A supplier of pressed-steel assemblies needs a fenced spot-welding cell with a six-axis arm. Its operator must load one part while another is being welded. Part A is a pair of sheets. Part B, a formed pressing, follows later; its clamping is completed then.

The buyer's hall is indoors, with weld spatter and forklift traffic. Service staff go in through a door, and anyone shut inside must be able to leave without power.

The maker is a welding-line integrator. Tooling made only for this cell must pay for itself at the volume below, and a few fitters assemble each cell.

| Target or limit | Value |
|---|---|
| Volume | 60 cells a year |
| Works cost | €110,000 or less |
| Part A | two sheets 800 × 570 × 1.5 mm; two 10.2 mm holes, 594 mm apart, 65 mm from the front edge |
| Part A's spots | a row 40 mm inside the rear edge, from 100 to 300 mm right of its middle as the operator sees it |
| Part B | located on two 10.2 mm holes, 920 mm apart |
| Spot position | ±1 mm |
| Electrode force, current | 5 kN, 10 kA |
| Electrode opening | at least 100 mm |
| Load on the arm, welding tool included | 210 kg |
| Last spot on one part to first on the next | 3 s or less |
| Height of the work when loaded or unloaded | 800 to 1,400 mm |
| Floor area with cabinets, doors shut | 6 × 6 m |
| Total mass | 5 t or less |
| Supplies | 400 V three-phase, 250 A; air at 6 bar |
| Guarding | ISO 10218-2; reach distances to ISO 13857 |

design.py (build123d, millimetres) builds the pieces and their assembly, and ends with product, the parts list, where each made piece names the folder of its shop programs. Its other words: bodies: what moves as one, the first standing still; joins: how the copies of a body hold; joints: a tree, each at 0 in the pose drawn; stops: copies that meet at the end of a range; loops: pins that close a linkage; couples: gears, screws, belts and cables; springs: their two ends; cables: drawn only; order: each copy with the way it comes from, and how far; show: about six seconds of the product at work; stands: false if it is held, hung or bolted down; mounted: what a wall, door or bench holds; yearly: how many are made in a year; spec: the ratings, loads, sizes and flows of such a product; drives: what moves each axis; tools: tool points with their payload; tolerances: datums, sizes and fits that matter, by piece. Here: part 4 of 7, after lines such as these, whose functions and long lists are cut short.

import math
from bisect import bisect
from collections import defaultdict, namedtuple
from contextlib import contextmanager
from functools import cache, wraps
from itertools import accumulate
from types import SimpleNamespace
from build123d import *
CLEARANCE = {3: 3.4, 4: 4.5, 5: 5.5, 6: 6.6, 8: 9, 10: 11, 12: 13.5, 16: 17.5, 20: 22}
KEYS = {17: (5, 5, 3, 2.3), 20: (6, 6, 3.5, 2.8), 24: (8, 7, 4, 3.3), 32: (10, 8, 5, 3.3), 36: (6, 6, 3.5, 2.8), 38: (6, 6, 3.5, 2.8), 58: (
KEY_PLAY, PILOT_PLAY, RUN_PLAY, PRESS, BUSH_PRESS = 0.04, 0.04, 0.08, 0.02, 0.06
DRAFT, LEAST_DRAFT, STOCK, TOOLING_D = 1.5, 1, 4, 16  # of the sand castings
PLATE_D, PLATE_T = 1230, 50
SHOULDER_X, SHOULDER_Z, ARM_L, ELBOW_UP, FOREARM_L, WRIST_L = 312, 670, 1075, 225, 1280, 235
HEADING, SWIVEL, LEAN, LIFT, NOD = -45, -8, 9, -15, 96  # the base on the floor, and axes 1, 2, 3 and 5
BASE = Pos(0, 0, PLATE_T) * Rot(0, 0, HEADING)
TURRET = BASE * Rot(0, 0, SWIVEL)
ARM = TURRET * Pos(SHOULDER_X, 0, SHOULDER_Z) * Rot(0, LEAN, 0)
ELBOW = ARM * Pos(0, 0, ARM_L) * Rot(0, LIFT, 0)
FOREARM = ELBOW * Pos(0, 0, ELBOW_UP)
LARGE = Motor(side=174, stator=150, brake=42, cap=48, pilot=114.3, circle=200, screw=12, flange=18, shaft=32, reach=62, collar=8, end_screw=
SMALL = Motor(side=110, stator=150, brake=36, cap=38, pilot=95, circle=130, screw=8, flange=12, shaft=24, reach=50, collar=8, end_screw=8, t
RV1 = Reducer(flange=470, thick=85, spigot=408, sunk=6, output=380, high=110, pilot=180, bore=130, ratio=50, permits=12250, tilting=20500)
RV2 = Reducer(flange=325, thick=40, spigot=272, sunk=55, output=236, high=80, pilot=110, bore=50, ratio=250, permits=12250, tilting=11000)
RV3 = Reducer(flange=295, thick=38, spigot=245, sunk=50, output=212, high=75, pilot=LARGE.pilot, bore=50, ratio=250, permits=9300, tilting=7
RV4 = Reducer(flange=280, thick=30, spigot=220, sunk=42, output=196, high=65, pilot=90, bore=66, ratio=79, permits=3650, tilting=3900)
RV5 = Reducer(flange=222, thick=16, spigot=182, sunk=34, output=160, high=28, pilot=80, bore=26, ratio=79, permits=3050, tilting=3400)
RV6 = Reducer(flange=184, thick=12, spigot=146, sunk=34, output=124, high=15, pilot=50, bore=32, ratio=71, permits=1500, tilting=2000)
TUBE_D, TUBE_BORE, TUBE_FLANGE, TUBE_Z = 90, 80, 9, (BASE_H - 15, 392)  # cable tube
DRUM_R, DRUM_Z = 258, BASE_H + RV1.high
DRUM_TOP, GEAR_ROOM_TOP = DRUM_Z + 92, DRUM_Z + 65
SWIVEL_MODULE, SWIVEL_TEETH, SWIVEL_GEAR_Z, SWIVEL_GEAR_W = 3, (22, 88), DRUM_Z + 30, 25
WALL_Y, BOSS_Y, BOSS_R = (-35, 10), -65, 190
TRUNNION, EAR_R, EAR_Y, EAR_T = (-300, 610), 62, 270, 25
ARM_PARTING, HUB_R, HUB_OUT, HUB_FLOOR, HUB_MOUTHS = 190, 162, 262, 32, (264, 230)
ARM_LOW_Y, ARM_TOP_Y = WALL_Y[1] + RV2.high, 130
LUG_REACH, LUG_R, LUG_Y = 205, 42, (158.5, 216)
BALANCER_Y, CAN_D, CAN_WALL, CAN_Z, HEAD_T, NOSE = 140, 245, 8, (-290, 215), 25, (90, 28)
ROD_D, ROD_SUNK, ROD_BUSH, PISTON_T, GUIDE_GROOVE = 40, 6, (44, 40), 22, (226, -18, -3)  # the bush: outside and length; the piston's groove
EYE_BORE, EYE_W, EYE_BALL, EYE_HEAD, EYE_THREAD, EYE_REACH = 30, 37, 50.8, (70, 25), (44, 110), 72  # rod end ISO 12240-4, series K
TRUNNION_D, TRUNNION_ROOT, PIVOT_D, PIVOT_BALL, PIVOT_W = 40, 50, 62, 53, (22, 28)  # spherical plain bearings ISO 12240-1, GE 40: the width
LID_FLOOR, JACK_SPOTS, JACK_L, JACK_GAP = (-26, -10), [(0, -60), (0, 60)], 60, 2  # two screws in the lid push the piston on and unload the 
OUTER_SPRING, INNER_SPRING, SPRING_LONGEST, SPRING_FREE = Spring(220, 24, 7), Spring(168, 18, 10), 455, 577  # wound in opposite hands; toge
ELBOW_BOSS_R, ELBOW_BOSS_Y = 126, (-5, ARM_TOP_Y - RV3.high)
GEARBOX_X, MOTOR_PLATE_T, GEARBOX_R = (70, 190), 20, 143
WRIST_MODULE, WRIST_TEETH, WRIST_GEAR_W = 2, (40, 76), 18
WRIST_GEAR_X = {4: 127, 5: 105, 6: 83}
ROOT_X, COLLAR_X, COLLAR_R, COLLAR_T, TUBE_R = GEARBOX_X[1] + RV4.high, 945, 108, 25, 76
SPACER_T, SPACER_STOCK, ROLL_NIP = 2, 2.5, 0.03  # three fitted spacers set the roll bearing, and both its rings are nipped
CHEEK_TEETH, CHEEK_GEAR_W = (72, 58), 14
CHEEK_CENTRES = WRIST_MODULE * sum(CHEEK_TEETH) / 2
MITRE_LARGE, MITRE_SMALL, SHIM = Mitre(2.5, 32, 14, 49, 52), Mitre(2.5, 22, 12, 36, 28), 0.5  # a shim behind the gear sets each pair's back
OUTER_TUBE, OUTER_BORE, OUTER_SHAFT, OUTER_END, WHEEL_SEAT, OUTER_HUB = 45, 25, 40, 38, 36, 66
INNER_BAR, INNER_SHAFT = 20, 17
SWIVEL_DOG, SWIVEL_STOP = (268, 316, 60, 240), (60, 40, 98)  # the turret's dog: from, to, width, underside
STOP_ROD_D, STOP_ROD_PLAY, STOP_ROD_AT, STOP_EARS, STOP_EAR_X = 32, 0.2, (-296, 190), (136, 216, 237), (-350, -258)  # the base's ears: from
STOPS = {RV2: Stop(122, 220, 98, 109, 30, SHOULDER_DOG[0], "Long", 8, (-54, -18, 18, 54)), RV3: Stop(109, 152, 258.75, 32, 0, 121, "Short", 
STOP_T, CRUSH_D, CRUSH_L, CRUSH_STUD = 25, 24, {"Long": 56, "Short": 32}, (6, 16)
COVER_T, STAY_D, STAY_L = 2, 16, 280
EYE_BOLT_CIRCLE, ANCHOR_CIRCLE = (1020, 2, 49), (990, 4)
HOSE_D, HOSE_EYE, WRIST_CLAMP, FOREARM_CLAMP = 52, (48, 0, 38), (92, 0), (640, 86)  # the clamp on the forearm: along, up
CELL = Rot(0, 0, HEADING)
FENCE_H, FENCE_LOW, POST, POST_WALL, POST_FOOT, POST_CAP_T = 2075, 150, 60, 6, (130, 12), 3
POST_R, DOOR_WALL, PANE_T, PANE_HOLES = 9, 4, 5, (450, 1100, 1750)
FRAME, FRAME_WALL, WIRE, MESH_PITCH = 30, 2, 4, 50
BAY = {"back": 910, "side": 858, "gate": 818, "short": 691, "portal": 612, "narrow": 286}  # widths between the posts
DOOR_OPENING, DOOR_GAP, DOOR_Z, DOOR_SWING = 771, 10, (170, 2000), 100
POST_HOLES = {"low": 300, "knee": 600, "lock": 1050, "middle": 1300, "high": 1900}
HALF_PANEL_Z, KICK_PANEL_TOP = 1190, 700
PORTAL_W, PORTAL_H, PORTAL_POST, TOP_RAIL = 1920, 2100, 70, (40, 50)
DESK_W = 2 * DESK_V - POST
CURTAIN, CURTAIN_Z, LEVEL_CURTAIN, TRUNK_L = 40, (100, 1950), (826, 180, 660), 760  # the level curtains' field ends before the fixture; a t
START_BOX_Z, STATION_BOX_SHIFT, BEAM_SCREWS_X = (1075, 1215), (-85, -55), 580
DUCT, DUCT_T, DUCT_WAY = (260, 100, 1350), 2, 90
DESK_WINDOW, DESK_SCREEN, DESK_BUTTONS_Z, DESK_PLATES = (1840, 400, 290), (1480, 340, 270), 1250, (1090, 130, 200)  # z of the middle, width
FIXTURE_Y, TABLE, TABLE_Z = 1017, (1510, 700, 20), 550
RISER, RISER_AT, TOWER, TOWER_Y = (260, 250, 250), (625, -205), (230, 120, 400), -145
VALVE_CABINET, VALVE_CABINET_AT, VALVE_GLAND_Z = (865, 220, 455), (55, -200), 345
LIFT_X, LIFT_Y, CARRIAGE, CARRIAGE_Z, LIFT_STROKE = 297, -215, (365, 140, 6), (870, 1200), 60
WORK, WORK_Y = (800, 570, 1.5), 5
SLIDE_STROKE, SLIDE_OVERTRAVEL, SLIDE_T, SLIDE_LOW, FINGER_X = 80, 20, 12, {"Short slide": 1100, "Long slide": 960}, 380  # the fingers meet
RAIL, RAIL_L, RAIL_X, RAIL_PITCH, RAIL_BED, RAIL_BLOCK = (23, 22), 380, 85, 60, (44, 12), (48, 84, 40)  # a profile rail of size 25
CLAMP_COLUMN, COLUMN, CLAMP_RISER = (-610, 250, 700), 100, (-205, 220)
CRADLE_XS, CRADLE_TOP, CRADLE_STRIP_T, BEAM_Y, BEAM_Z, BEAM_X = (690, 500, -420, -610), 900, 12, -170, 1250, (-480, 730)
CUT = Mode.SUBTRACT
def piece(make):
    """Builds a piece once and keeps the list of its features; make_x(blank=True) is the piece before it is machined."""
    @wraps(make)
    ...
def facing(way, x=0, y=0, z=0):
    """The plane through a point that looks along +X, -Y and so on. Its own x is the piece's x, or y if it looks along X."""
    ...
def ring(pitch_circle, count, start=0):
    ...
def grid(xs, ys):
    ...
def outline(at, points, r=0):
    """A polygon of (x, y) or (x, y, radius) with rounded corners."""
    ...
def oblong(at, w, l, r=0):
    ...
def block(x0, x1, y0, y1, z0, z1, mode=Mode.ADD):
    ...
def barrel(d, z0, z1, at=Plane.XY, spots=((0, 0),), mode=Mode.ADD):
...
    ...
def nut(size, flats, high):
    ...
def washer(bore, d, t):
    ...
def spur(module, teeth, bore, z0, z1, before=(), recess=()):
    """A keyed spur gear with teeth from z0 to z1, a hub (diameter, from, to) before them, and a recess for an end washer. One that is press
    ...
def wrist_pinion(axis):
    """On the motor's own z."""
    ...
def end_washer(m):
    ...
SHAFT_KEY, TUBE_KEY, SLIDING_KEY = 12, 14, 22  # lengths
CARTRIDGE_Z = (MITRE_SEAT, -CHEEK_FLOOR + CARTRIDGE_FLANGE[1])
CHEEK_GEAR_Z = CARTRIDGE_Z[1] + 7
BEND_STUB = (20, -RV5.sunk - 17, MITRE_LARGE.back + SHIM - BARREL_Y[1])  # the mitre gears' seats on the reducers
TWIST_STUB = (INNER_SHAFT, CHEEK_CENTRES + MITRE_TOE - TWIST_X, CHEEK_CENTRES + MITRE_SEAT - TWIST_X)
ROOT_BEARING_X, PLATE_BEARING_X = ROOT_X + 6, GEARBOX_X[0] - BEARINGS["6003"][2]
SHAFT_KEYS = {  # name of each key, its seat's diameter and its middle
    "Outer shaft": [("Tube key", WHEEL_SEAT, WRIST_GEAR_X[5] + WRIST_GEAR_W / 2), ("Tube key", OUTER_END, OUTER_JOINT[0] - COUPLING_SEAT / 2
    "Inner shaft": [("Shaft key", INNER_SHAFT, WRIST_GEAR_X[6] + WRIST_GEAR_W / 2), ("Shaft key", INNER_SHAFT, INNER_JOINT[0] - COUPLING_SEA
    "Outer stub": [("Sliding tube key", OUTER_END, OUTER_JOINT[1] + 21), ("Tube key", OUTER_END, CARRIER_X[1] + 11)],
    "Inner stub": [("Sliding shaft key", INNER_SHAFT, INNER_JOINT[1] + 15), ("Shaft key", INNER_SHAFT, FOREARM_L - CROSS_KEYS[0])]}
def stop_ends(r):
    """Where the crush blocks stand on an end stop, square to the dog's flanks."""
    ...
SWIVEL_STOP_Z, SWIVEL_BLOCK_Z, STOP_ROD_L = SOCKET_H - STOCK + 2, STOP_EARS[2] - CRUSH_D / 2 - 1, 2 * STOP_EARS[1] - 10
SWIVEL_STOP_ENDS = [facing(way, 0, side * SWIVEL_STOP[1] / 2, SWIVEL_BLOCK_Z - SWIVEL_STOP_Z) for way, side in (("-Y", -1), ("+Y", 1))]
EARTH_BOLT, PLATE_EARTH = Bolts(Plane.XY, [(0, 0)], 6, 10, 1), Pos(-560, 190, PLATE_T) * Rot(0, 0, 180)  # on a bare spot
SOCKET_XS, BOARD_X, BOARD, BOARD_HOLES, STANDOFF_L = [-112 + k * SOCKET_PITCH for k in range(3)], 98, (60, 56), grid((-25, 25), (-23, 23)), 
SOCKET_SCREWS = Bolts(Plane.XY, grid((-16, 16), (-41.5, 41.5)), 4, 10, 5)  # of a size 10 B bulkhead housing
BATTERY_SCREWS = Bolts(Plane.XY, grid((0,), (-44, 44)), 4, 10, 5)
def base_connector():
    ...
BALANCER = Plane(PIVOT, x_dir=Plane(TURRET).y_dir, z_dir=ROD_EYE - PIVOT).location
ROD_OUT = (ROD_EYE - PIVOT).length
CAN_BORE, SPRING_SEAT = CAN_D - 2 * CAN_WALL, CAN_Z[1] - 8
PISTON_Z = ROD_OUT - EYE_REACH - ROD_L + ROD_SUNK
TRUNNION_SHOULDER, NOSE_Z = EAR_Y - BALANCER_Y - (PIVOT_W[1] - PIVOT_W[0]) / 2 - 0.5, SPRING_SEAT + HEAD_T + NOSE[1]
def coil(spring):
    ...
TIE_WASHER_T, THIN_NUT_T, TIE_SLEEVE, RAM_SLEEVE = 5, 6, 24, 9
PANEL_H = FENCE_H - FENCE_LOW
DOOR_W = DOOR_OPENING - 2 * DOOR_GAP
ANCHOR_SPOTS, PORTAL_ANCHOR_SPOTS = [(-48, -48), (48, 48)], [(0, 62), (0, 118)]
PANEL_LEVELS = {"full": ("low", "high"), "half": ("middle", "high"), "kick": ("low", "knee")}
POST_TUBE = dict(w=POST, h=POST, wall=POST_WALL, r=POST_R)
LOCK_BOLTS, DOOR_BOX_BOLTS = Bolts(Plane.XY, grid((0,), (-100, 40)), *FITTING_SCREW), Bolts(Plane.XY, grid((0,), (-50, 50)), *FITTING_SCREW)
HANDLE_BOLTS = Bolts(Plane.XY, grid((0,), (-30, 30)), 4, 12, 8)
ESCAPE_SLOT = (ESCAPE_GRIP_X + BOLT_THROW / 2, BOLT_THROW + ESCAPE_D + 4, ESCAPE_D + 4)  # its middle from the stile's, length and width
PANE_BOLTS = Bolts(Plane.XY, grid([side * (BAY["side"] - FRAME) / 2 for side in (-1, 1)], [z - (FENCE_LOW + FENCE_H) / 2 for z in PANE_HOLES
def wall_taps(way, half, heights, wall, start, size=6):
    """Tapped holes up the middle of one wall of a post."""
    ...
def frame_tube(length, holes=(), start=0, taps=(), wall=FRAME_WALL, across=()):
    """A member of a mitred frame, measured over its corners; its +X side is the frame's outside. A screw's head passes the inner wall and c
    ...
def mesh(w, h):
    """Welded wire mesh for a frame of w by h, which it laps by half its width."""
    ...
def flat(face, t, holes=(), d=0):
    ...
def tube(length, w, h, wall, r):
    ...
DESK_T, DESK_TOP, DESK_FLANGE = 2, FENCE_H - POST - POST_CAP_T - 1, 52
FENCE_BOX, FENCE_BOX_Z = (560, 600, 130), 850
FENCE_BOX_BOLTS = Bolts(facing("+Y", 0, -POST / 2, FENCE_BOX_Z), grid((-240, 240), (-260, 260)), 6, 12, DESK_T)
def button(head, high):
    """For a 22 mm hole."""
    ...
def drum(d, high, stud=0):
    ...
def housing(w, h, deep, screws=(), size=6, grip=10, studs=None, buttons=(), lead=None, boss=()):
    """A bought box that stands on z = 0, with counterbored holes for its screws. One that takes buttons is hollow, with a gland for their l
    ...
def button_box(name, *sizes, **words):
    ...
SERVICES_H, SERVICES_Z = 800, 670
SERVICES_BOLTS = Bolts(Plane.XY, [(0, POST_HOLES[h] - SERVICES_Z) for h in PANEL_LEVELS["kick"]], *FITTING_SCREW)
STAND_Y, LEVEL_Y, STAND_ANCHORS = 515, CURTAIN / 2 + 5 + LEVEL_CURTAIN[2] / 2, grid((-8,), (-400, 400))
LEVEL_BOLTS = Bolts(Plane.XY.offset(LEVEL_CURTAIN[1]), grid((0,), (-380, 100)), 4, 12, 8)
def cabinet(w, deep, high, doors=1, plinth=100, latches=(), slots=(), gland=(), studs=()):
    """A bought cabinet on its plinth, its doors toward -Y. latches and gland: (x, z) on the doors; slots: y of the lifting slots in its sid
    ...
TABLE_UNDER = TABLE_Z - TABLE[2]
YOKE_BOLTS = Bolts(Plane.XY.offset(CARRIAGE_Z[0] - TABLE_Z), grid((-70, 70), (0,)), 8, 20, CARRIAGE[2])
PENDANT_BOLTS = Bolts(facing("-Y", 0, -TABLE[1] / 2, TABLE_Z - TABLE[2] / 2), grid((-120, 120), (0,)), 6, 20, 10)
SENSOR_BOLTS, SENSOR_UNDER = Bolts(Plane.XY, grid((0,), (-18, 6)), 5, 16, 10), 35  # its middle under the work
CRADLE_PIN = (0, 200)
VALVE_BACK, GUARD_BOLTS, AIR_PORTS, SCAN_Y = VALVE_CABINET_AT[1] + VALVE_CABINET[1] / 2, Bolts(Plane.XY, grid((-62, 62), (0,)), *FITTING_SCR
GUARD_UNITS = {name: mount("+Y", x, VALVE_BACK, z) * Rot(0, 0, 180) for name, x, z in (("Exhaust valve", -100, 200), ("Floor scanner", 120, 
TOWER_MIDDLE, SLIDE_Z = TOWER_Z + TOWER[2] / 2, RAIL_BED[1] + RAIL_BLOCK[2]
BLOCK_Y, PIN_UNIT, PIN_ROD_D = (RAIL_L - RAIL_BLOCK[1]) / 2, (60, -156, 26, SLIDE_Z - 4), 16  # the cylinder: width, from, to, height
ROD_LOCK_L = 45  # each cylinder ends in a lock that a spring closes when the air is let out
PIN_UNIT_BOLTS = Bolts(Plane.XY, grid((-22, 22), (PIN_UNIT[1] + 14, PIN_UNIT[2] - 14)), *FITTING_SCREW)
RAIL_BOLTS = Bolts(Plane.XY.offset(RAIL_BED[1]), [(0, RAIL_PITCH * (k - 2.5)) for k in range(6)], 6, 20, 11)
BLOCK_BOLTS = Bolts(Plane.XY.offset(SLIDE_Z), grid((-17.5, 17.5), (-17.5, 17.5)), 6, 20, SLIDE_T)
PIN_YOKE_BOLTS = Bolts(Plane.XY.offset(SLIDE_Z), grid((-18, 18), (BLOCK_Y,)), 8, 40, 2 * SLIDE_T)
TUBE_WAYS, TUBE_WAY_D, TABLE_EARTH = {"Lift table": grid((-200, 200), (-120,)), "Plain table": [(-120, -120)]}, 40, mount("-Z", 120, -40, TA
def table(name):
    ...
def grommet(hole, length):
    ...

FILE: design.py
@piece
def make_carriage():
    (w, deep, t), (low, high) = CARRIAGE, [z - TABLE_Z for z in CARRIAGE_Z]
    with BuildPart() as part:
        folded(facing("+X", -w / 2), [(deep / 2 + 210, high), (-deep / 2, high), (-deep / 2, low), (deep / 2, low)], t, w, 1)
        extrude(oblong(facing("-Y", 0, -deep / 2, (low + high) / 2), 76, high - low - 70, 6), -t, mode=CUT)
        barrel(28, low, low + t, mode=CUT)
        barrel(16, high - t, high, spots=[(x, 0) for x, _ in YOKE_BOLTS.spots], mode=CUT)
        YOKE_BOLTS.cut()
        tapped(Plane.XY.offset(high), [(0, 0)], 6, t, through=True)
    return part.part


@piece
def make_exhaust_valve():
    """Two valves in series under their solenoids, with the inlet on +X, the outlet on -X and a silencer in front."""
    x, y, z = AIR_PORTS
    with BuildPart() as part:
        extrude(oblong(Plane.XY, 148, 40, 6), GUARD_BOLTS.grip)
        extrude(oblong(Plane.XY, 100, 130, 8), 90)
        barrel(26, -x, x, facing("+X", 0, y, z))
        barrel(34, 90, 125, spots=grid((-24, 24), (34,)))
        barrel(44, 90, 150, spots=[(0, y)])
        GUARD_BOLTS.cut()
    return part.part


@piece
def make_floor_scanner():
    """Its window runs round the head, about +Y."""
    with BuildPart() as part:
        extrude(oblong(Plane.XY, 148, 40, 6), GUARD_BOLTS.grip)
        extrude(oblong(facing("+Z", 0, SCAN_Y - 70), 102, 100, 8), 106)
        spun([(0, -20), (40, -20), (48, 20), (50, 20), (50, 32, 4), (0, 32)], facing("+Y", 0, SCAN_Y, 56))
        GUARD_BOLTS.cut()
    return part.part


@piece
def make_work_sheet():
    return flat(oblong(Plane.XY, *WORK[:2], 10), WORK[2], [(x, LIFT_Y - WORK_Y) for x in (-LIFT_X, LIFT_X)], 10.2)


@piece
def make_slide_rail():
    """The bed of a guide rail, faced when the fixture has been welded."""
    with BuildPart() as part:
        plate(oblong(Plane.XY, RAIL_BED[0], RAIL_L + 10, 3), RAIL_BED[1] + 3)
        faced(RAIL_BOLTS.at, RAIL_BED[0] + 4, RAIL_L + 14, 3)
        RAIL_BOLTS.tap(through=RAIL_BED[1])
    return part.part


def rail_section(y, play=0):
    half, high = RAIL[0] / 2 + play, RAIL[1] + play
    side = [(half, 0), (half, 7 + play), (half - 3, 10 + play), (half - 3, 13 - play), (half, 16 - play), (half, high)]
    return outline(facing("-Y", 0, y, RAIL_BED[1]), side + [(-x, z) for x, z in side[::-1]])


@piece
def make_guide_rail():
    with BuildPart() as part:
        extrude(rail_section(RAIL_L / 2), RAIL_L)
        RAIL_BOLTS.clear(sunk=RAIL[1] - RAIL_BOLTS.grip)
    return part.part


@piece
def make_guide_block():
    w, length, _ = RAIL_BLOCK
    with BuildPart() as part:
        block(-w / 2, w / 2, -length / 2, length / 2, RAIL_BED[1] + 5.5, SLIDE_Z)
        extrude(rail_section(length / 2, RUN_PLAY / 2), length, mode=CUT)
        BLOCK_BOLTS.tap()
    return part.part


@piece
def make_pin_unit():
    """The air cylinder that draws a slide down."""
    w, low, high, out = PIN_UNIT
    with BuildPart() as part:
        extrude(oblong(facing("+Y", 0, low, out / 2), w, out, 4), high - low)
        extrude(oblong(facing("+Y", 0, high - ROD_LOCK_L, out / 2), w + 12, out, 4), ROD_LOCK_L)
        barrel(PIN_ROD_D + RUN_PLAY, low + 8, high, facing("+Y", z=out / 2), mode=CUT)
        PIN_UNIT_BOLTS.clear(sunk=out - PIN_UNIT_BOLTS.grip)
    return part.part


@piece
def make_pin_unit_rod():
    with BuildPart() as part:
        barrel(PIN_ROD_D, PIN_UNIT[1] + 10 + SLIDE_STROKE + SLIDE_OVERTRAVEL, BLOCK_Y, facing("+Y", z=PIN_UNIT[3] / 2))
        block(-30, 30, BLOCK_Y - 20, BLOCK_Y + 20, 8, SLIDE_Z)
        PIN_YOKE_BOLTS.tap()
    return part.part


def slide(name, inward):
    """A plate on the two guide blocks, with an arm that reaches in over the carriage and a finger at its end."""
    half, reach, low = TOWER[0] / 2, RISER_AT[0] - FINGER_X, SLIDE_LOW[name] - TOWER_MIDDLE
    tip = CARRIAGE_Z[1] + 2 * WORK[2] + SLIDE_STROKE - TOWER_MIDDLE
    corners = [(-half, low, 6), (half, low, 6), (half, tip + 14, 16), (reach - 12, tip + 14, 4), (reach - 12, tip, 2), (reach + 12, tip, 2), (reach + 12, tip + 44, 12), (half - 30, tip + 70, 40), (-half, tip + 70, 20)]
    with BuildPart() as part:
        plate(outline(BLOCK_BOLTS.at, [(inward * x, y, r) for x, y, r in corners]), SLIDE_T)
        for x in (-RAIL_X, RAIL_X):
            BLOCK_BOLTS.moved(Pos(x, BLOCK_Y, 0)).clear()
        drilled(BLOCK_BOLTS.at.offset(SLIDE_T), PIN_YOKE_BOLTS.spots, CLEARANCE[PIN_YOKE_BOLTS.size], SLIDE_T)
    return part.part


@piece
def make_short_slide():
    return slide("Short slide", 1)


@piece
def make_long_slide():
    return slide("Long slide", -1)


@piece
def make_yoke_plate():
    return flat(oblong(facing("+Z", 0, BLOCK_Y + 16), 90, 130, 4), SLIDE_T, PIN_YOKE_BOLTS.spots, CLEARANCE[PIN_YOKE_BOLTS.size])


def rest_tube(top):
    """Carries the sensor that sees the work."""
    with BuildPart() as part:
        sawn("box", top - TABLE_Z - POST_CAP_T, **POST_TUBE)
        wall_taps("-Y", POST / 2, [top - SENSOR_UNDER + y for _, y in SENSOR_BOLTS.spots], POST_WALL, TABLE_Z, SENSOR_BOLTS.size)
    return part.part


@piece
def make_cradle():
    """Stands on the table and reaches out toward the arm."""
    at = facing("+X", -10)
    with BuildPart() as part:
        plate(outline(at, [(-20, TABLE_Z), (340, TABLE_Z), (400, TABLE_Z + 90, 20), (530, CRADLE_TOP - 90, 20), (530, CRADLE_TOP), (-20, CRADLE_TOP)]), 20,
              [outline(at, [(40, TABLE_Z + 70), (260, TABLE_Z + 70), (330, CRADLE_TOP - 90), (40, CRADLE_TOP - 90)], 16)])
    return part.part


@piece
def make_beam_stand():
    with BuildPart() as part:
        plate(outline(facing("+X", -10), [(BEAM_Y - 110, TABLE_Z), (BEAM_Y + 140, TABLE_Z), (BEAM_Y + 140, BEAM_Z - 160, 30), (BEAM_Y + 60, BEAM_Z), (BEAM_Y - 60, BEAM_Z)]), 20)
    return part.part


@piece
def make_fork():
    at, y, top = facing("+X", -6), -70, 1400
    with BuildPart() as part:
        plate(outline(at, [(y - 105, TABLE_Z), (y + 105, TABLE_Z), (y + 105, top - 330, 30), (y + 92, top, 3), (y + 80, top, 3), (y, top - 290, 8), (y - 80, top, 3), (y - 92, top, 3), (y - 105, top - 330, 30)]), 12)
        for dy, z, d in ((68, 165, 30), (56, 245, 50), (48, 335, 64), (46, 440, 60)):
            barrel(d, 0, 12, at, [(y - dy, top - z), (y + dy, top - z)], CUT)
    return part.part


@piece
def make_horn():
    """A locator that stands on the end of the beam and hooks over."""
    with BuildPart() as part:
        plate(outline(facing("+X"), [(BEAM_Y - 40, BEAM_Z + 10), (BEAM_Y + 40, BEAM_Z + 10), (BEAM_Y + 40, 1490, 30), (70, 1510, 30), (95, 1400, 30), (90, 1160), (180, 1160), (185, 1400, 40), (140, 1570, 40), (BEAM_Y - 40, 1530, 40)]), 20)
    return part.part


# ---------------------------------------------------------------- pieces of the families above


@piece
def make_large_motor():
    return motor_stator(LARGE)


@piece
def make_large_motor_rotor():
    return motor_rotor(LARGE)


@piece
def make_large_motor_brake():
    return motor_brake(LARGE)


@piece
def make_large_motor_encoder():
    return motor_encoder(LARGE)


@piece
def make_large_motor_seal():
    return o_ring(LARGE)


@piece
def make_small_motor():
    return motor_stator(SMALL)


@piece
def make_small_motor_rotor():
    return motor_rotor(SMALL)


@piece
def make_small_motor_brake():
    return motor_brake(SMALL)


@piece
def make_small_motor_encoder():
    return motor_encoder(SMALL)


@piece
def make_small_motor_seal():
    return o_ring(SMALL)


@piece
def make_swivel_reducer_case():
    return reducer_case(RV1)


@piece
def make_swivel_reducer_output():
    return reducer_output(RV1)


@piece
def make_shoulder_reducer_case():
    return reducer_case(RV2)


@piece
def make_shoulder_reducer_output():
    return reducer_output(RV2)


@piece
def make_elbow_reducer_case():
    return reducer_case(RV3)


@piece
def make_elbow_reducer_output():
    return reducer_output(RV3)


@piece
def make_roll_reducer_case():
    return reducer_case(RV4)


@piece
def make_roll_reducer_output():
    return reducer_output(RV4)


@piece
def make_bend_reducer_case():
    return reducer_case(RV5)


@piece
def make_bend_reducer_output():
    return reducer_output(RV5)


@piece
def make_twist_reducer_case():
    return reducer_case(RV6)


@piece
def make_twist_reducer_output():
    return reducer_output(RV6)


@piece
def make_swivel_reducer_input():
    return reducer_input(RV1, (120, DRUM_Z - SWIVEL_GEAR_Z - SWIVEL_GEAR_W, DRUM_Z - SWIVEL_GEAR_Z), TUBE_D + 6)


@piece
def make_shoulder_reducer_input():
    return reducer_input(RV2, socket=(-RV2.sunk, BOSS_Y - WALL_Y[1] + LARGE.reach + 2))


@piece
def make_elbow_reducer_input():
    return reducer_input(RV3, socket=(ARM_TOP_Y - ELBOW_BOSS_Y[0] - LARGE.reach - 2, ARM_TOP_Y - ELBOW_BOSS_Y[0] - 16))


@piece
def make_roll_reducer_input():
    return reducer_input(RV4, (58, WRIST_GEAR_X[4] - GEARBOX_X[1], WRIST_GEAR_X[4] + WRIST_GEAR_W - GEARBOX_X[1]), OUTER_SHAFT + 4)


@piece
def make_bend_reducer_input():
    return reducer_input(RV5, BEND_STUB, loose_key=TUBE_KEY)


@piece
def make_twist_reducer_input():
    return reducer_input(RV6, TWIST_STUB, loose_key=SHAFT_KEY)


@piece
def make_bend_mitre_pinion():
    return mitre_gear(MITRE_LARGE, OUTER_END, OUTER_HUB)


@piece
def make_bend_mitre_gear():
    return mitre_gear(MITRE_LARGE, 20)


@piece
def make_twist_mitre_gear():
    return mitre_gear(MITRE_SMALL, INNER_SHAFT)


@piece
def make_swivel_gear():
    return spur(SWIVEL_MODULE, SWIVEL_TEETH[1], 120, 0, SWIVEL_GEAR_W)


@piece
def make_swivel_pinion():
    return spur(SWIVEL_MODULE, SWIVEL_TEETH[0], LARGE.shaft, DRUM_TOP - SWIVEL_GEAR_Z - SWIVEL_GEAR_W - 2, LARGE.reach + 1, [(52, LARGE.collar, DRUM_TOP - SWIVEL_GEAR_Z - SWIVEL_GEAR_W - 2)])


@piece
def make_roll_pinion():
    return wrist_pinion(4)


@piece
def make_bend_pinion():
    return wrist_pinion(5)


@piece
def make_twist_pinion():
    return wrist_pinion(6)


@piece
def make_roll_wheel():
    return spur(WRIST_MODULE, WRIST_TEETH[1], 58, 0, WRIST_GEAR_W)


@piece
def make_bend_wheel():
    return spur(WRIST_MODULE, WRIST_TEETH[1], WHEEL_SEAT, 0, WRIST_GEAR_W)


@piece
def make_twist_wheel():
    return spur(WRIST_MODULE, WRIST_TEETH[1], INNER_SHAFT, 0, WRIST_GEAR_W, [(25, GEARBOX_X[0] - WRIST_GEAR_X[6], 0)])


@piece
def make_cheek_wheel():
    return spur(WRIST_MODULE, CHEEK_TEETH[0], INNER_SHAFT, CHEEK_GEAR_Z, CHEEK_GEAR_Z + CHEEK_GEAR_W, [(25, CARTRIDGE_Z[1], CHEEK_GEAR_Z)])


@piece
def make_cheek_pinion():
    return spur(WRIST_MODULE, CHEEK_TEETH[1], INNER_SHAFT, CHEEK_GEAR_Z, CHEEK_GEAR_Z + CHEEK_GEAR_W, [(25, CARTRIDGE_Z[1], CHEEK_GEAR_Z)])


@piece
def make_large_end_washer():
    return end_washer(LARGE)


@piece
def make_small_end_washer():
    return end_washer(SMALL)


@piece
def make_shaft_key():
    return parallel_key(INNER_SHAFT, SHAFT_KEY)


@piece
def make_tube_key():
    return parallel_key(OUTER_END, TUBE_KEY)


@piece
def make_sliding_shaft_key():
    return parallel_key(INNER_SHAFT, SLIDING_KEY)


@piece
def make_sliding_tube_key():
    return parallel_key(OUTER_END, SLIDING_KEY)


@piece
def make_small_shim():
    return washer(17.05, 24, SHIM)


@piece
def make_large_shim():
    return washer(20.05, 28, SHIM)


@piece
def make_rod_bush():
    """Its bore is drawn as it is when pressed in."""
    return washer(ROD_D, ROD_BUSH[0] + BUSH_PRESS, ROD_BUSH[1])


@piece
def make_lock_nut():
    return nut(EYE_BORE, 46, 15)


@piece
def make_jack_nut():
    return nut(16, 24, 8)


@piece
def make_clamp_nut():
    return nut(COVER_CLAMP_BOLT.size, 13, 6.8)


@piece
def make_tie_nut():
    return nut(12, 18, 10.8)


@piece
def make_thin_tie_nut():
    return nut(12, 18, THIN_NUT_T)


@piece
def make_post_foot():
    return flat(oblong(Plane.XY, POST_FOOT[0], POST_FOOT[0], 8), POST_FOOT[1], ANCHOR_SPOTS, CLEARANCE[12])


@piece
def make_portal_foot():
    return flat(oblong(facing("+Z", 0, 50), PORTAL_POST + 12, PORTAL_POST + 112, 6), POST_FOOT[1], PORTAL_ANCHOR_SPOTS, CLEARANCE[12])


@piece
def make_post_cap():
    return flat(oblong(Plane.XY, POST - 2, POST - 2, POST_R - 1), POST_CAP_T, [(0, 0)], 4)


@piece
def make_corner_cap():
    return flat(oblong(Plane.XY, POST - 2, POST - 2, POST / 2 - 1), POST_CAP_T, [(0, 0)], 4)


@piece
def make_stile():
    return frame_tube(PANEL_H, holes=PANEL_LEVELS["full"], start=FENCE_LOW)


@piece
def make_pane_stile():
    return frame_tube(PANEL_H, holes=PANEL_LEVELS["full"], start=FENCE_LOW, across=PANE_HOLES)


@piece
def make_half_stile():
    return frame_tube(FENCE_H - HALF_PANEL_Z, holes=PANEL_LEVELS["half"], start=HALF_PANEL_Z)


@piece
def make_kick_stile():
    return frame_tube(KICK_PANEL_TOP - FENCE_LOW, holes=PANEL_LEVELS["kick"], start=FENCE_LOW)


@piece
def make_door_stile():
    return frame_tube(DOOR_Z[1] - DOOR_Z[0], start=DOOR_Z[0], taps=[POST_HOLES["lock"] + y for _, y in HANDLE_BOLTS.spots], wall=DOOR_WALL)


@piece
def make_kick_rail():
    return frame_tube(DESK_W)


@piece
def make_door_rail():
    return frame_tube(DOOR_W, wall=DOOR_WALL)


@piece
def make_door_bar():
    x, length, w = ESCAPE_SLOT
    with BuildPart() as part:
        sawn("box", DOOR_W - 2 * FRAME, w=60, h=FRAME, wall=FRAME_WALL, r=3)
        bored(facing("-Y", 0, -FRAME / 2, x - FRAME / 2), w, FRAME + 0.5, size=(w, length))
    return part.part


@piece
def make_door_lintel():
    return tube(DOOR_OPENING, **POST_TUBE)


@piece
def make_kick_mesh():
    return mesh(DESK_W, KICK_PANEL_TOP - FENCE_LOW)


@piece
def make_door_mesh():
    """One wire is cut away behind the bar, for the escape grip."""
    x, length, w = ESCAPE_SLOT
    with BuildPart() as part:
        add(mesh(DOOR_W, DOOR_Z[1] - DOOR_Z[0]), clean=False)
        extrude(oblong(facing("+Z", x + (FRAME - DOOR_W) / 2, sum(DOOR_Z) / 2 - POST_HOLES["lock"]), length, w + 8), WIRE, mode=CUT, clean=False)
    return part.part


@piece
def make_short_mesh():
    return mesh(BAY["short"], FENCE_H - HALF_PANEL_Z)


@piece
def make_window_mesh():
    return mesh(DESK_WINDOW[1] + 10, DESK_WINDOW[2] + 10)


@piece
def make_desk_plate():
    return flat(oblong(Plane.XY, *DESK_PLATES[1:], 4), 2)


@piece
def make_push_button():
    return button(26, 14)


@piece
def make_stop_button():
    return button(40, 34)


@piece
def make_start_button():
    return button(26, 14)


@piece
def make_tower_base():
    return drum(62, 60, 9)


@piece
def make_green_lamp():
    return drum(70, 50)


@piece
def make_amber_lamp():
    return drum(60, 50)


@piece
def make_red_lamp():
    return drum(60, 50)


@piece
def make_tower_cap():
    return drum(60, 16)


@piece
def make_beacon():
    return drum(80, 70)


@piece
def make_green_button():
    return drum(40, 20)


@piece
def make_red_button():
    return drum(40, 20)


@piece
def make_light_curtain():
    """With the seams of its end caps, and its window."""
    length, cap = CURTAIN_Z[1] - CURTAIN_Z[0], 30
    with BuildPart() as part:
        add(housing(CURTAIN, length, CURTAIN, [(0, POST_HOLES[h] - sum(CURTAIN_Z) / 2) for h in PANEL_LEVELS["full"]]))
        for side in (-1, 1):
            seam = facing("+Y", 0, side * (length / 2 - cap) - 1, CURTAIN / 2)
            extrude(oblong(seam, CURTAIN + 2, CURTAIN + 2) - oblong(seam, CURTAIN - 2, CURTAIN - 2, 3), 2, mode=CUT)
        extrude(oblong(Plane.XY.offset(CURTAIN - 1), 20, length - 2 * cap - 10, 2), 1, mode=CUT)
    return part.part


@piece
def make_level_curtain():
    return housing(CURTAIN, LEVEL_CURTAIN[2], CURTAIN, [(0, y + STAND_Y - LEVEL_Y) for _, y in LEVEL_BOLTS.spots], LEVEL_BOLTS.size, LEVEL_BOLTS.grip)


@piece
def make_start_box():
    return button_box("Start box", 64, 200, 60, [(0, z - sum(START_BOX_Z) / 2) for z in START_BOX_Z])


@piece
def make_station_box():
    return button_box("Station box", 240, 300, 70, grid((-STATION_BOX_SHIFT[0],), [z - sum(START_BOX_Z) / 2 - STATION_BOX_SHIFT[1] for z in START_BOX_Z]), boss=(25, 80, 100, 30))


@piece
def make_door_box():
    return button_box("Door box", 66, 150, 80, DOOR_BOX_BOLTS.spots)


@piece
def make_stop_box():
    return button_box("Stop box", 66, 150, 80, DOOR_BOX_BOLTS.spots)


@piece
def make_air_and_water_unit():
    return housing(240, SERVICES_H, 220, SERVICES_BOLTS.spots)


@piece
def make_fence_box():
    return housing(*FENCE_BOX, studs=Bolts(facing("-Z"), FENCE_BOX_BOLTS.spots, 6, 12, DESK_T))


@piece
def make_button_box():
    return button_box("Button box", 316, 110, 80, [(x, -25) for x, _ in PENDANT_BOLTS.spots])


@piece
def make_part_sensor():
    return housing(40, 54, 40, SENSOR_BOLTS.spots, SENSOR_BOLTS.size)


@piece
def make_main_cabinet():
    return cabinet(1770, 760, 2000, 3)


@piece
def make_weld_cabinet():
    return cabinet(550, 560, 1980, 1, latches=grid((-250,), (230, 730)), slots=(-195, 215))


@piece
def make_controller():
    return cabinet(1650, 550, 1180, 2)


@piece
def make_chiller():
    return cabinet(520, 350, 1050, 1, 60)


@piece
def make_chiller_valve():
    with BuildPart() as part:
        turned([(44, 0, 24), (20, 24, 40)], edge=2)
        extrude(oblong(facing("+Z", -45, 0, 40), 130, 24, 12), 8)
    return part.part


@piece
def make_valve_cabinet():
    return cabinet(*VALVE_CABINET, 1, 30, gland=(-VALVE_CABINET_AT[0], VALVE_GLAND_Z), studs=[GUARD_BOLTS.moved(Pos(*VALVE_CABINET_AT).inverse() * at) for at in GUARD_UNITS.values()])


@piece
def make_lift_table():
    return table("Lift table")


@piece
def make_plain_table():
    return table("Plain table")

@piece
def make_table_leg():
    return tube(TABLE_UNDER - POST_FOOT[1], POST, POST, 4, 6)


@piece
def make_table_runner():
    return tube(TABLE[1] - 20, 150, 70, 4, 6)


@piece
def make_tower_top():
    return flat(oblong(Plane.XY, TOWER[0] - 4, TOWER[1] - 4, 6), 8, [(0, 0)], 12)


@piece
def make_clamp_column():
    return tube(CLAMP_COLUMN[2], COLUMN, COLUMN, 5, 8)


@piece
def make_centre_post():
    return tube(310, COLUMN, COLUMN, 5, 8)


@piece
def make_centre_plate():
    return flat(oblong(Plane.XY, 226, 190, 6), 20)


@piece
def make_centre_block():
    return tube(220, 160, 140, 6, 10)


@piece
def make_cradle_strip():
    with BuildPart() as part:
        plate(oblong(Plane.XY, 40, 540, 4), CRADLE_STRIP_T)
        tapped(Plane.XY.offset(CRADLE_STRIP_T), [CRADLE_PIN], 6, CRADLE_STRIP_T, through=True)
    return part.part


@piece
def make_fixture_beam():
    return tube(BEAM_X[1] - BEAM_X[0], COLUMN, COLUMN, 5, 8)


@piece
def make_locating_pin():
    with BuildPart() as part:
        turned([(6, -CARRIAGE[2], 0), (10, 0, 18)], edge=2)
    return part.part


@piece
def make_back_rail():
    return frame_tube(BAY["back"])


@piece
def make_back_mesh():
    return mesh(BAY["back"], PANEL_H)


@piece
def make_side_rail():
    return frame_tube(BAY["side"])


@piece
def make_side_mesh():
    return mesh(BAY["side"], PANEL_H)


@piece
def make_gate_rail():
    return frame_tube(BAY["gate"])


@piece
def make_gate_mesh():
    return mesh(BAY["gate"], PANEL_H)


@piece
def make_short_rail():
    return frame_tube(BAY["short"])


@piece
def make_portal_rail():
    return frame_tube(BAY["portal"])


@piece
def make_portal_mesh():
    return mesh(BAY["portal"], PANEL_H)


@piece
def make_narrow_rail():
    return frame_tube(BAY["narrow"])


@piece
def make_narrow_mesh():
    return mesh(BAY["narrow"], PANEL_H)


@piece
def make_bearing_6003_outer_ring():
    return bearing_ring("6003", True)


@piece
def make_bearing_6003_inner_ring():
    return bearing_ring("6003", False)


@piece
def make_bearing_6903_outer_ring():
    return bearing_ring("6903", True)


@piece
def make_bearing_6903_inner_ring():
    return bearing_ring("6903", False)


@piece
def make_bearing_6908_outer_ring():
    return bearing_ring("6908", True)


@piece
def make_bearing_6908_inner_ring():
    return bearing_ring("6908", False)


@piece
def make_bearing_na4912_outer_ring():
    return bearing_ring("NA4912", True)


@piece
def make_bearing_na4912_inner_ring():
    return bearing_ring("NA4912", False)


@piece
def make_bearing_rb18025_outer_ring():
    return bearing_ring("RB18025", True)


@piece
def make_bearing_rb18025_inner_ring():
    return bearing_ring("RB18025", False)


@piece
def make_button_nut():
    return nut(22, 28, 6)


@piece
def make_rest_post():
    return rest_tube(CARRIAGE_Z[1])


@piece
def make_short_rest_post():
    return rest_tube(CRADLE_TOP + CRADLE_STRIP_T)


@piece
def make_side_pane():
    """Closes the one bay that has no mesh, from inside; its holes leave it room to grow"""
    return flat(oblong(Plane.XY, BAY["side"] - 4, PANEL_H - 10, 5), PANE_T, PANE_BOLTS.spots, 8)


@piece
def make_table_grommet():
    return grommet(TUBE_WAY_D, TABLE[2])


@piece
def make_duct_grommet():
    return grommet(DUCT_WAY, 8)


@piece
def make_power_connector():
    return base_connector()


@piece
def make_signal_connector():
    return base_connector()


@piece
def make_outer_spring():
    return coil(OUTER_SPRING)


@piece
def make_inner_spring():
    return coil(INNER_SPRING)


@piece
def make_sleeve_washer():
    return washer(10.5, 20, 2)


@piece
def make_tie_washer():
    return washer(13, 35, TIE_WASHER_T)


@piece
def make_small_washer():
    return washer(6.4, 12, 1.6)


@piece
def make_pane_washer():
    return washer(6.4, 18, 1.6)


@piece
def make_pane_nut():
    return nut(6, 10, 5.2)


@piece
def make_barb_seal():
    return washer(10.2, 14, 1)


# ---------------------------------------------------------------- assembly: every copy with its place, its body and its step

PLACES, BODIES, JOINS, STEPS = defaultdict(list), defaultdict(list), [], [[]]
BODIES["cell"] = []


def copy(name, body, at):
    PLACES[name].append(at)
    label = f"{name}-{len(PLACES[name])}"
    if body:
        BODIES[body].append(label)
    return label


def rounded(vector):
    return [round(v, 8) + 0 for v in vector]


def spot(at, x=0, y=0, z=0):
    return rounded((at * Pos(x, y, z)).position)


def heading(at, way="+Z"):
    return rounded(Plane(at * mount(way)).z_dir)


def put(copies, at=Location(), *moves):
    """One step. Moves are (way, travel) in the frame at, from the copies' place outward."""
    step = {"put": list(copies)}
    if len(moves) == 1:
        step.update({"from": heading(at, moves[0][0]), "travel": moves[0][1]})
    elif moves:
        step["path"] = [[v * travel for v in heading(at, way)] for way, travel in moves]
    STEPS[-1].append(step)
    return step["put"]


def fit(name, body, at, *moves, **joins):
    """Puts one copy in its place; joins name the copies that it is pressed, welded or glued to."""
    label, = put([copy(name, body, at)], at, *moves)
    JOINS.extend([label, other, kind] for kind, others in joins.items() for other in ([others] if isinstance(others, str) else others))
    return label


@contextmanager
def group(name, at, *moves):
    """What is built aside, and then put as one."""
    STEPS.append([])
    yield
    steps = STEPS.pop()
    name = f"{name} {steps[0]['put'][0].split('-')[-1]}"
    STEPS[-1].append({"group": name, "steps": steps})
    put([f"@{name}"], at, *moves)


def screws(bolts, at, body, sunk=0, *then):
    at = at * bolts.at.location
    name = f"{bolts.head} M{bolts.size}x{bolts.length}"
    return put([copy(name, body, at * Pos(x, y, bolts.grip)) for x, y in bolts.spots], at, ("+Z", bolts.length + sunk + 5), *then)


def screw(size, length, grip, at, body, sunk=0, head="Screw"):
    return screws(Bolts(Plane.XY, [(0, 0)], size, length, grip, head), at, body, sunk)[0]


def bearing(kind, at, outer, inner, *moves):
    """outer and inner: the body of each ring, and the copy that it is pressed to."""
    rings = put([copy(f"Bearing {kind} {ring_name} ring", body, at) for ring_name, (body, _) in (("outer", outer), ("inner", inner))], at, *moves)
    JOINS.extend([label, seat_copy, "press"] for label, (_, seat_copy) in zip(rings, (outer, inner)) if seat_copy)
    return rings


def dowels(pins, at, body, *joined):
    """Pressed into the copies named."""
    at = at * pins.at.location
    for label in put([copy(f"Dowel {pins.d}x{pins.length}", body, at * Pos(x, y, pins.proud - pins.length)) for x, y in pins.spots], at, ("+Z", pins.length + 20)):
        JOINS.extend([label, other, "press"] for other in joined)


def key(name, d, z, shaft, body, *moves):
    return fit(name, body, shaft * mount("+X", d / 2 - KEYS[d][2], 0, z), *(moves or [("+Z", 12)]))


def crush_blocks(size, places, body):
    """Each is turned onto a stud."""
    for at in places:
        fit("Set screw M{}x{}".format(*CRUSH_STUD), body, at * Pos(0, 0, CRUSH_STUD[1] / 2), ("+Z", 30))
        fit(f"{size} crush block", body, at, ("+Z", 20))


def keyed_stop(axis, r, at, body):
    with group(f"{axis.lower()} stop", at, ("+Z", 60)):
        fit(f"{axis} stop", body, at)
        crush_blocks(STOPS[r].block, [at * end for end in stop_ends(r)], body)
    dowels(STOP_DOWELS[r], at, body, f"{axis} reducer case-1")
    screws(STOP_BOLTS[r], at, body)


def mesh_turn(angle, wheel, pinion):
    """How a pinion stands at that angle beside a wheel with a tooth on its +X."""
    return angle + 180 + 180 / pinion + angle * wheel / pinion


def motor(m, at, body, rotor, pinion=None, turn=0):
    size, shaft = "Large" if m is LARGE else "Small", at * Rot(0, 0, turn)
    with group(f"{size.lower()} motor", at, ("-Z", 130)):
        put([copy(f"{size} motor", body, at), copy(f"{size} motor rotor", rotor, shaft), copy(f"{size} motor brake", body, at), copy(f"{size} motor encoder", body, at)])
        fit(f"{size} motor seal", body, at * Pos(0, 0, -0.6), ("+Z", 80))
        if pinion:
            fit(pinion, rotor, shaft, ("+Z", 80))
            fit(f"{size} end washer", rotor, shaft * Pos(0, 0, m.reach + 1), ("+Z", 60))
            screw(m.end_screw, 25, 5, shaft * Pos(0, 0, m.reach + 1), rotor, 40)
    screws(motor_bolts(m), at, body, 240)


def reducer(axis, case, output, shaft, *moves):
    """case, output and shaft: (body, place) of each part."""
    return put([copy(f"{axis} reducer {part}", *where) for part, where in (("case", case), ("output", output), ("input", shaft))], case[1], *moves)


def plugs(at, spots, body, sunk=2):
    put([copy("Set screw M10x10", body, at * Pos(x, y, -sunk)) for x, y in spots], at, ("+Z", 70))


def earth_point(at):
    """Returns where its lead starts."""
    fit("Earth lug", "cell", at, ("+Z", 30))
    screws(EARTH_BOLT, at, "cell")
    return "cell", spot(at, 26.5, 0, 2.8), heading(at, "+X")


def clamp_eye(at, body, side):
    """Where the hose goes in and comes out."""
    return [(body, spot(at * Pos(0, side * y, 0), *HOSE_EYE), heading(at, "+Y" if side > 0 else "-Y")) for y in (-25, 25)]


def hose_clamp(at, body, side=1):
    fit("Hose clamp", body, at, ("+Z", 60))
    screws(CLAMP_BOLT, at, body, 50)
    return clamp_eye(at, body, side)


def cover(name, at, stays_at, stays, body):
    places = [stays_at * Pos(x, y, 0) for x, y in stays]
    put([copy("Set screw M8x25", body, place * Pos(0, 0, 14)) for place in places], stays_at, ("+Z", 300))
    put([copy("Cover stay", body, place) for place in places], stays_at, ("+Z", 60))
    with group(f"{name.lower()} cover", stays_at, ("+Z", 400)):
        wall = fit(f"{name} cover", body, at)
        put([hood := copy(f"{name} hood", body, at)], stays_at, ("-Z", 50))
        JOINS.append([hood, wall, "weld"])
    screws(Bolts(Plane.XY.offset(STAY_L), stays, 8, 16, COVER_T, "Button screw"), stays_at, body)


# Axis 1
fit("Floor plate", "cell", CELL)
put([copy("Plate anchor", "cell", CELL * Pos(x, y, 0)) for x, y in ring(*ANCHOR_CIRCLE)], CELL, ("+Z", PLATE_T + 20))
put([copy("Eye bolt", "cell", BASE * Pos(x, y, 0)) for x, y in ring(*EYE_BOLT_CIRCLE)], BASE, ("+Z", 60))
with group("base", BASE, ("+Z", 200)):
    fit("Base", "cell", BASE)
    with group("cable tube", BASE, ("+Z", 60)):
        at = BASE * Pos(0, 0, TUBE_Z[0])
        fit("Tube flange", "cell", at, ("-Z", 30), weld=fit("Cable tube", "cell", at))
    screws(TUBE_BOLTS, BASE, "cell", 20)
    reducer("Swivel", ("turret", TURRET * RV1_AT), ("cell", BASE * RV1_AT), ("swivel input", TURRET * RV1_AT), ("-Z", 260))
    screws(OUTPUT_BOLTS[RV1], BASE * RV1_AT, "cell", 120)
screws(BASE_BOLTS, BASE, "cell", 280)
SWIVEL_STOP_AT = BASE * Pos(STOP_ROD_AT[0], 0, SWIVEL_STOP_Z)
STOP_SLIDES = round(STOP_EARS[0] + (SWIVEL_BLOCK_Z - CRUSH_D / 2) * math.tan(math.radians(DRAFT)) - SWIVEL_STOP[1] / 2 - CRUSH_L["Long"], 1)
with group("swivel stop", BASE, ("+Z", 100)):
    fit("Swivel stop", "swivel stop", SWIVEL_STOP_AT)
    crush_blocks("Long", [SWIVEL_STOP_AT * end.location for end in SWIVEL_STOP_ENDS], "swivel stop")
fit("Stop rod", "cell", BASE * mount("+Y", STOP_ROD_AT[0], -STOP_ROD_L / 2, STOP_ROD_AT[1]), ("+Z", STOP_ROD_L + 30))
fit("Set screw M8x25", "cell", BASE * Pos(*tuple(STOP_ROD_SCREW.origin)[:2], STOP_ROD_AT[1] + (STOP_ROD_D - STOP_ROD_PLAY) / 2 + 25), ("+Z", 40))
SOCKETS = BASE * SOCKET_BOLTS.at.location
with group("connector plate", SOCKETS, ("+Z", 80)):
    fit("Connector plate", "cell", SOCKETS)
    for name, x, bolts in (*[("Power connector", x, SOCKET_SCREWS) for x in SOCKET_XS[:2]], ("Signal connector", SOCKET_XS[2], SOCKET_SCREWS), ("Battery box", BOARD_X, BATTERY_SCREWS)):
        fit(name, "cell", SOCKETS * Pos(x, 0, SOCKET_BOLTS.grip), ("+Z", 100))
        screws(bolts, SOCKETS * Pos(x, 0, SOCKET_BOLTS.grip), "cell", 75)
    BOARD_AT = SOCKETS * mount("-Z", BOARD_X, 0, -STANDOFF_L)
    put([copy("Board standoff", "cell", BOARD_AT * Pos(x, y, -STANDOFF_L)) for x, y in BOARD_HOLES], BOARD_AT, ("+Z", 30))
    fit("Battery board", "cell", BOARD_AT, ("+Z", 30))
    screws(Bolts(Plane.XY, BOARD_HOLES, 3, 6, 1.6), BOARD_AT, "cell", 10)
screws(SOCKET_BOLTS, BASE, "cell", 70)
fit("Swivel gear", "swivel input", TURRET * RV1_AT * Pos(0, 0, DRUM_Z - SWIVEL_GEAR_Z - SWIVEL_GEAR_W), ("-Z", 100), press="Swivel reducer input-1")
with group("turret", TURRET, ("+Z", 200)):
    fit("Turret", "turret", TURRET)
    fit("Swivel seal", "turret", TURRET * Pos(0, 0, GEAR_ROOM_TOP + 2), ("-Z", 100), press="Turret-1")
screws(CASE_BOLTS[RV1], TURRET * RV1_AT, "turret", 60)
fit("Tube grommet", "cell", TURRET * Pos(0, 0, TUBE_Z[1]), ("+Z", 50), ("-Y", 150), press="Cable tube-1")
plugs(TURRET * TURRET_TOP.location, TURRET_PLUGS, "turret", 3)
plugs(TURRET * TURRET_DRAIN.location, [(0, 0)], "turret", 12)
motor(LARGE, TURRET * MOTOR1_AT, "turret", "swivel rotor", "Swivel pinion", mesh_turn(90, *SWIVEL_TEETH[::-1]))

# Axis 2 and the balancer
SHOULDER_OUTPUT = ARM * mount("+Y", 0, WALL_Y[1], 0)
reducer("Shoulder", ("turret", TURRET * RV2_AT), ("lower arm", SHOULDER_OUTPUT), ("shoulder rotor", TURRET * RV2_AT), ("+Z", 350))
screws(CASE_BOLTS[RV2], TURRET * RV2_AT, "turret", 40)
keyed_stop("Shoulder", RV2, TURRET * RV2_AT, "turret")
motor(LARGE, TURRET * MOTOR2_AT, "turret", "shoulder rotor")
bearing("GE40", TURRET * mount("+Y", TRUNNION[0], WALL_Y[1] - PIVOT_W[0] / 2, TRUNNION[1]), ("turret", "Turret-1"), ("can", "Trunnion-2"), ("+Z", 300))
CAN, EYE = BALANCER * Pos(0, 0, CAN_Z[0]), BALANCER * Pos(0, 0, ROD_OUT)
with group("balancer", TURRET, ("+Y", 400)):
    fit("Balancer can", "can", CAN)
    for way in ("+X", "-X"):
        fit("Trunnion", "can", BALANCER * mount(way), ("+Z", 40), weld="Balancer can-1")
    fit("Balancer head", "can", BALANCER, ("+Z", 40), weld="Balancer can-1")
    fit("Rod bush", "can", BALANCER * Pos(0, 0, NOSE_Z - ROD_BUSH[1]), ("+Z", 70), press="Balancer head-1")
    for name in ("Outer spring", "Inner spring"):
        fit(name, "can", BALANCER * Pos(0, 0, PISTON_Z), ("-Z", 520))
    with group("piston", BALANCER, ("-Z", 680)):
        fit("Balancer rod", "rod", BALANCER * Pos(0, 0, PISTON_Z - ROD_SUNK))
        fit("Balancer piston", "rod", BALANCER * Pos(0, 0, PISTON_Z), ("-Z", 40))
        screw(16, 45, PISTON_T - ROD_SUNK, BALANCER * mount("-Z", z=PISTON_Z - ROD_SUNK), "rod")
        fit("Guide strip", "rod", BALANCER * Pos(0, 0, PISTON_Z + GUIDE_GROOVE[1] + 0.1))
        STEPS[-1][-1]["in_place"] = "wound"  # a cut length, laid round the groove
    fit("Balancer lid", "can", CAN, ("-Z", 40), weld="Balancer can-1")
    for name, z in ((f"Set screw M16x{JACK_L}", SPRING_SEAT - SPRING_LONGEST - PISTON_T - JACK_GAP - JACK_L), ("Jack nut", CAN_Z[0] + LID_FLOOR[0])):
        put([copy(name, "can", BALANCER * mount("-Z", x, y, z)) for x, y in JACK_SPOTS], BALANCER, ("-Z", JACK_L + 10))
    with group("rod end", EYE, ("+Z", 60)):
        put([copy("Rod end", "rod", EYE), copy("Rod end ball", "lower arm", EYE)])
        fit("Lock nut", "rod", EYE * Pos(0, 0, -EYE_REACH), ("-Z", 50))
with group("ear plate", TURRET, ("+Y", 60)):
    fit("Ear plate", "turret", TURRET)
    bearing("GE40", TURRET * mount("-Y", TRUNNION[0], EAR_Y + PIVOT_W[0] / 2, TRUNNION[1]), ("turret", "Ear plate-1"), ("can", "Trunnion-1"), ("+Z", 40))
dowels(EAR_DOWELS, TURRET, "turret", "Turret-1", "Ear plate-1")
screws(EAR_BOLTS, TURRET, "turret")
fit("Lower arm", "lower arm", ARM, ("+Y", 250))
screws(OUTPUT_BOLTS[RV2], SHOULDER_OUTPUT, "lower arm", 150)
fit("Lug pin", "lower arm", ARM * mount("-Y", LUG[0], LUG_Y[1], LUG[1]), ("-Z", 150))
PIN_END = ARM * mount("-Y", LUG[0], LUG_Y[0] - EYE_W, LUG[1])
fit("Large end washer", "lower arm", PIN_END, ("+Z", 40))
screw(LARGE.end_screw, 25, 5, PIN_END, "lower arm")

# Axis 3
for at in HARNESS_GROMMETS:
    fit("Arm grommet", "lower arm", ARM * at.location, ("+Z", 40), press="Lower arm-1")
ELBOW_CASE = ARM * Pos(0, 0, ARM_L) * RV3_AT
reducer("Elbow", ("lower arm", ELBOW_CASE), ("elbow housing", ELBOW * RV3_AT), ("elbow rotor", ELBOW * RV3_AT), ("+Z", 150))
screws(CASE_BOLTS[RV3], ELBOW_CASE, "lower arm", 50)
keyed_stop("Elbow", RV3, ELBOW_CASE, "lower arm")
fit("Elbow housing", "elbow housing", ELBOW, ("-Y", 250))
screws(OUTPUT_BOLTS[RV3], ELBOW * RV3_AT, "elbow housing", 30)
motor(LARGE, ELBOW * MOTOR3_AT, "elbow housing", "elbow rotor")
for z in (0, ARM_L):
    fit("Hub cover", "lower arm", ARM * mount("+Y", 0, HUB_OUT, z), ("+Z", 50))
    screws(HUB_BOLTS, ARM * mount("+Y", 0, HUB_OUT, z), "lower arm")


# Axes 4 to 6
def on_forearm(x):
    return FOREARM * mount("+X", x)


ALONG, ROLL = on_forearm(0), FOREARM * RV4_AT
FIRST_TURN = NOD + 180 / MITRE_SMALL.teeth
SECOND_TURN = 180 + (180 - FIRST_TURN * CHEEK_TEETH[0]) / CHEEK_TEETH[1]
BEND_TURN, TWIST_TURN = Rot(0, 0, 180 / MITRE_LARGE.teeth), Rot(0, 0, 180 + 180 / MITRE_SMALL.teeth - SECOND_TURN)
CROSS_SHAFTS = (("first cross shaft", 0, FIRST_TURN, "Cheek wheel"), ("second cross shaft", CHEEK_CENTRES, SECOND_TURN, "Cheek pinion"))

with group("forearm", FOREARM, ("+X", 200)):
    fit("Forearm", "forearm", FOREARM)
    bearing("6908", on_forearm(ROOT_BEARING_X), ("forearm", "Forearm-1"), ("outer shaft", "Outer shaft-1"), ("-Z", 50))
    fit("Neck spacer", "forearm", ROLL * Pos(0, 0, ROLL_BEARING_Z[1]), ("-Z", 50))
    fit("Roll ring", "elbow housing", ROLL, ("-Z", 80))
    fit("Ring spacer", "elbow housing", ROLL * Pos(0, 0, ROLL_BEARING_Z[1] - SPACER_T), ("-Z", 50))
    with group("roll collar", ROLL, ("-Z", 50)):
        collar = fit("Roll collar", "elbow housing", ROLL)
        bearing("RB18025", on_forearm(ROOT_X), ("elbow housing", collar), ("forearm", "Forearm-1"), ("+Z", 40))
    fit("Collar spacer", "elbow housing", ROLL * Pos(0, 0, RV4.thick), ("-Z", 50))
    reducer("Roll", ("elbow housing", ROLL), ("forearm", ROLL), ("roll input", ROLL), ("-Z", 80))
    screws(OUTPUT_BOLTS[RV4], ROLL, "forearm", 40)
    fit("Roll wheel", "roll input", on_forearm(WRIST_GEAR_X[4]), ("-Z", 40), press="Roll reducer input-1")
    for side, wheel, axis in (("Outer", "Bend wheel", 5), ("Inner", "Twist wheel", 6)):
        body, (rear_key, front_key) = f"{side.lower()} shaft", SHAFT_KEYS[f"{side} shaft"]
        with group(body, FOREARM, ("+X", COLLAR_X)):
            shaft = fit(f"{side} shaft", body, ALONG)
            key(*front_key, ALONG, body)
            fit(f"{side} coupling", body, ALONG, ("+Z", 50), press=shaft)
        key(*rear_key, ALONG, body)
        fit(wheel, body, on_forearm(WRIST_GEAR_X[axis]), ("-Z", 80), press=shaft)
    bearing("6003", on_forearm(PLATE_BEARING_X), ("elbow housing", "Motor plate-1"), ("inner shaft", "Inner shaft-1"), ("-Z", 30))
screws(CASE_BOLTS[RV4], ROLL, "elbow housing")
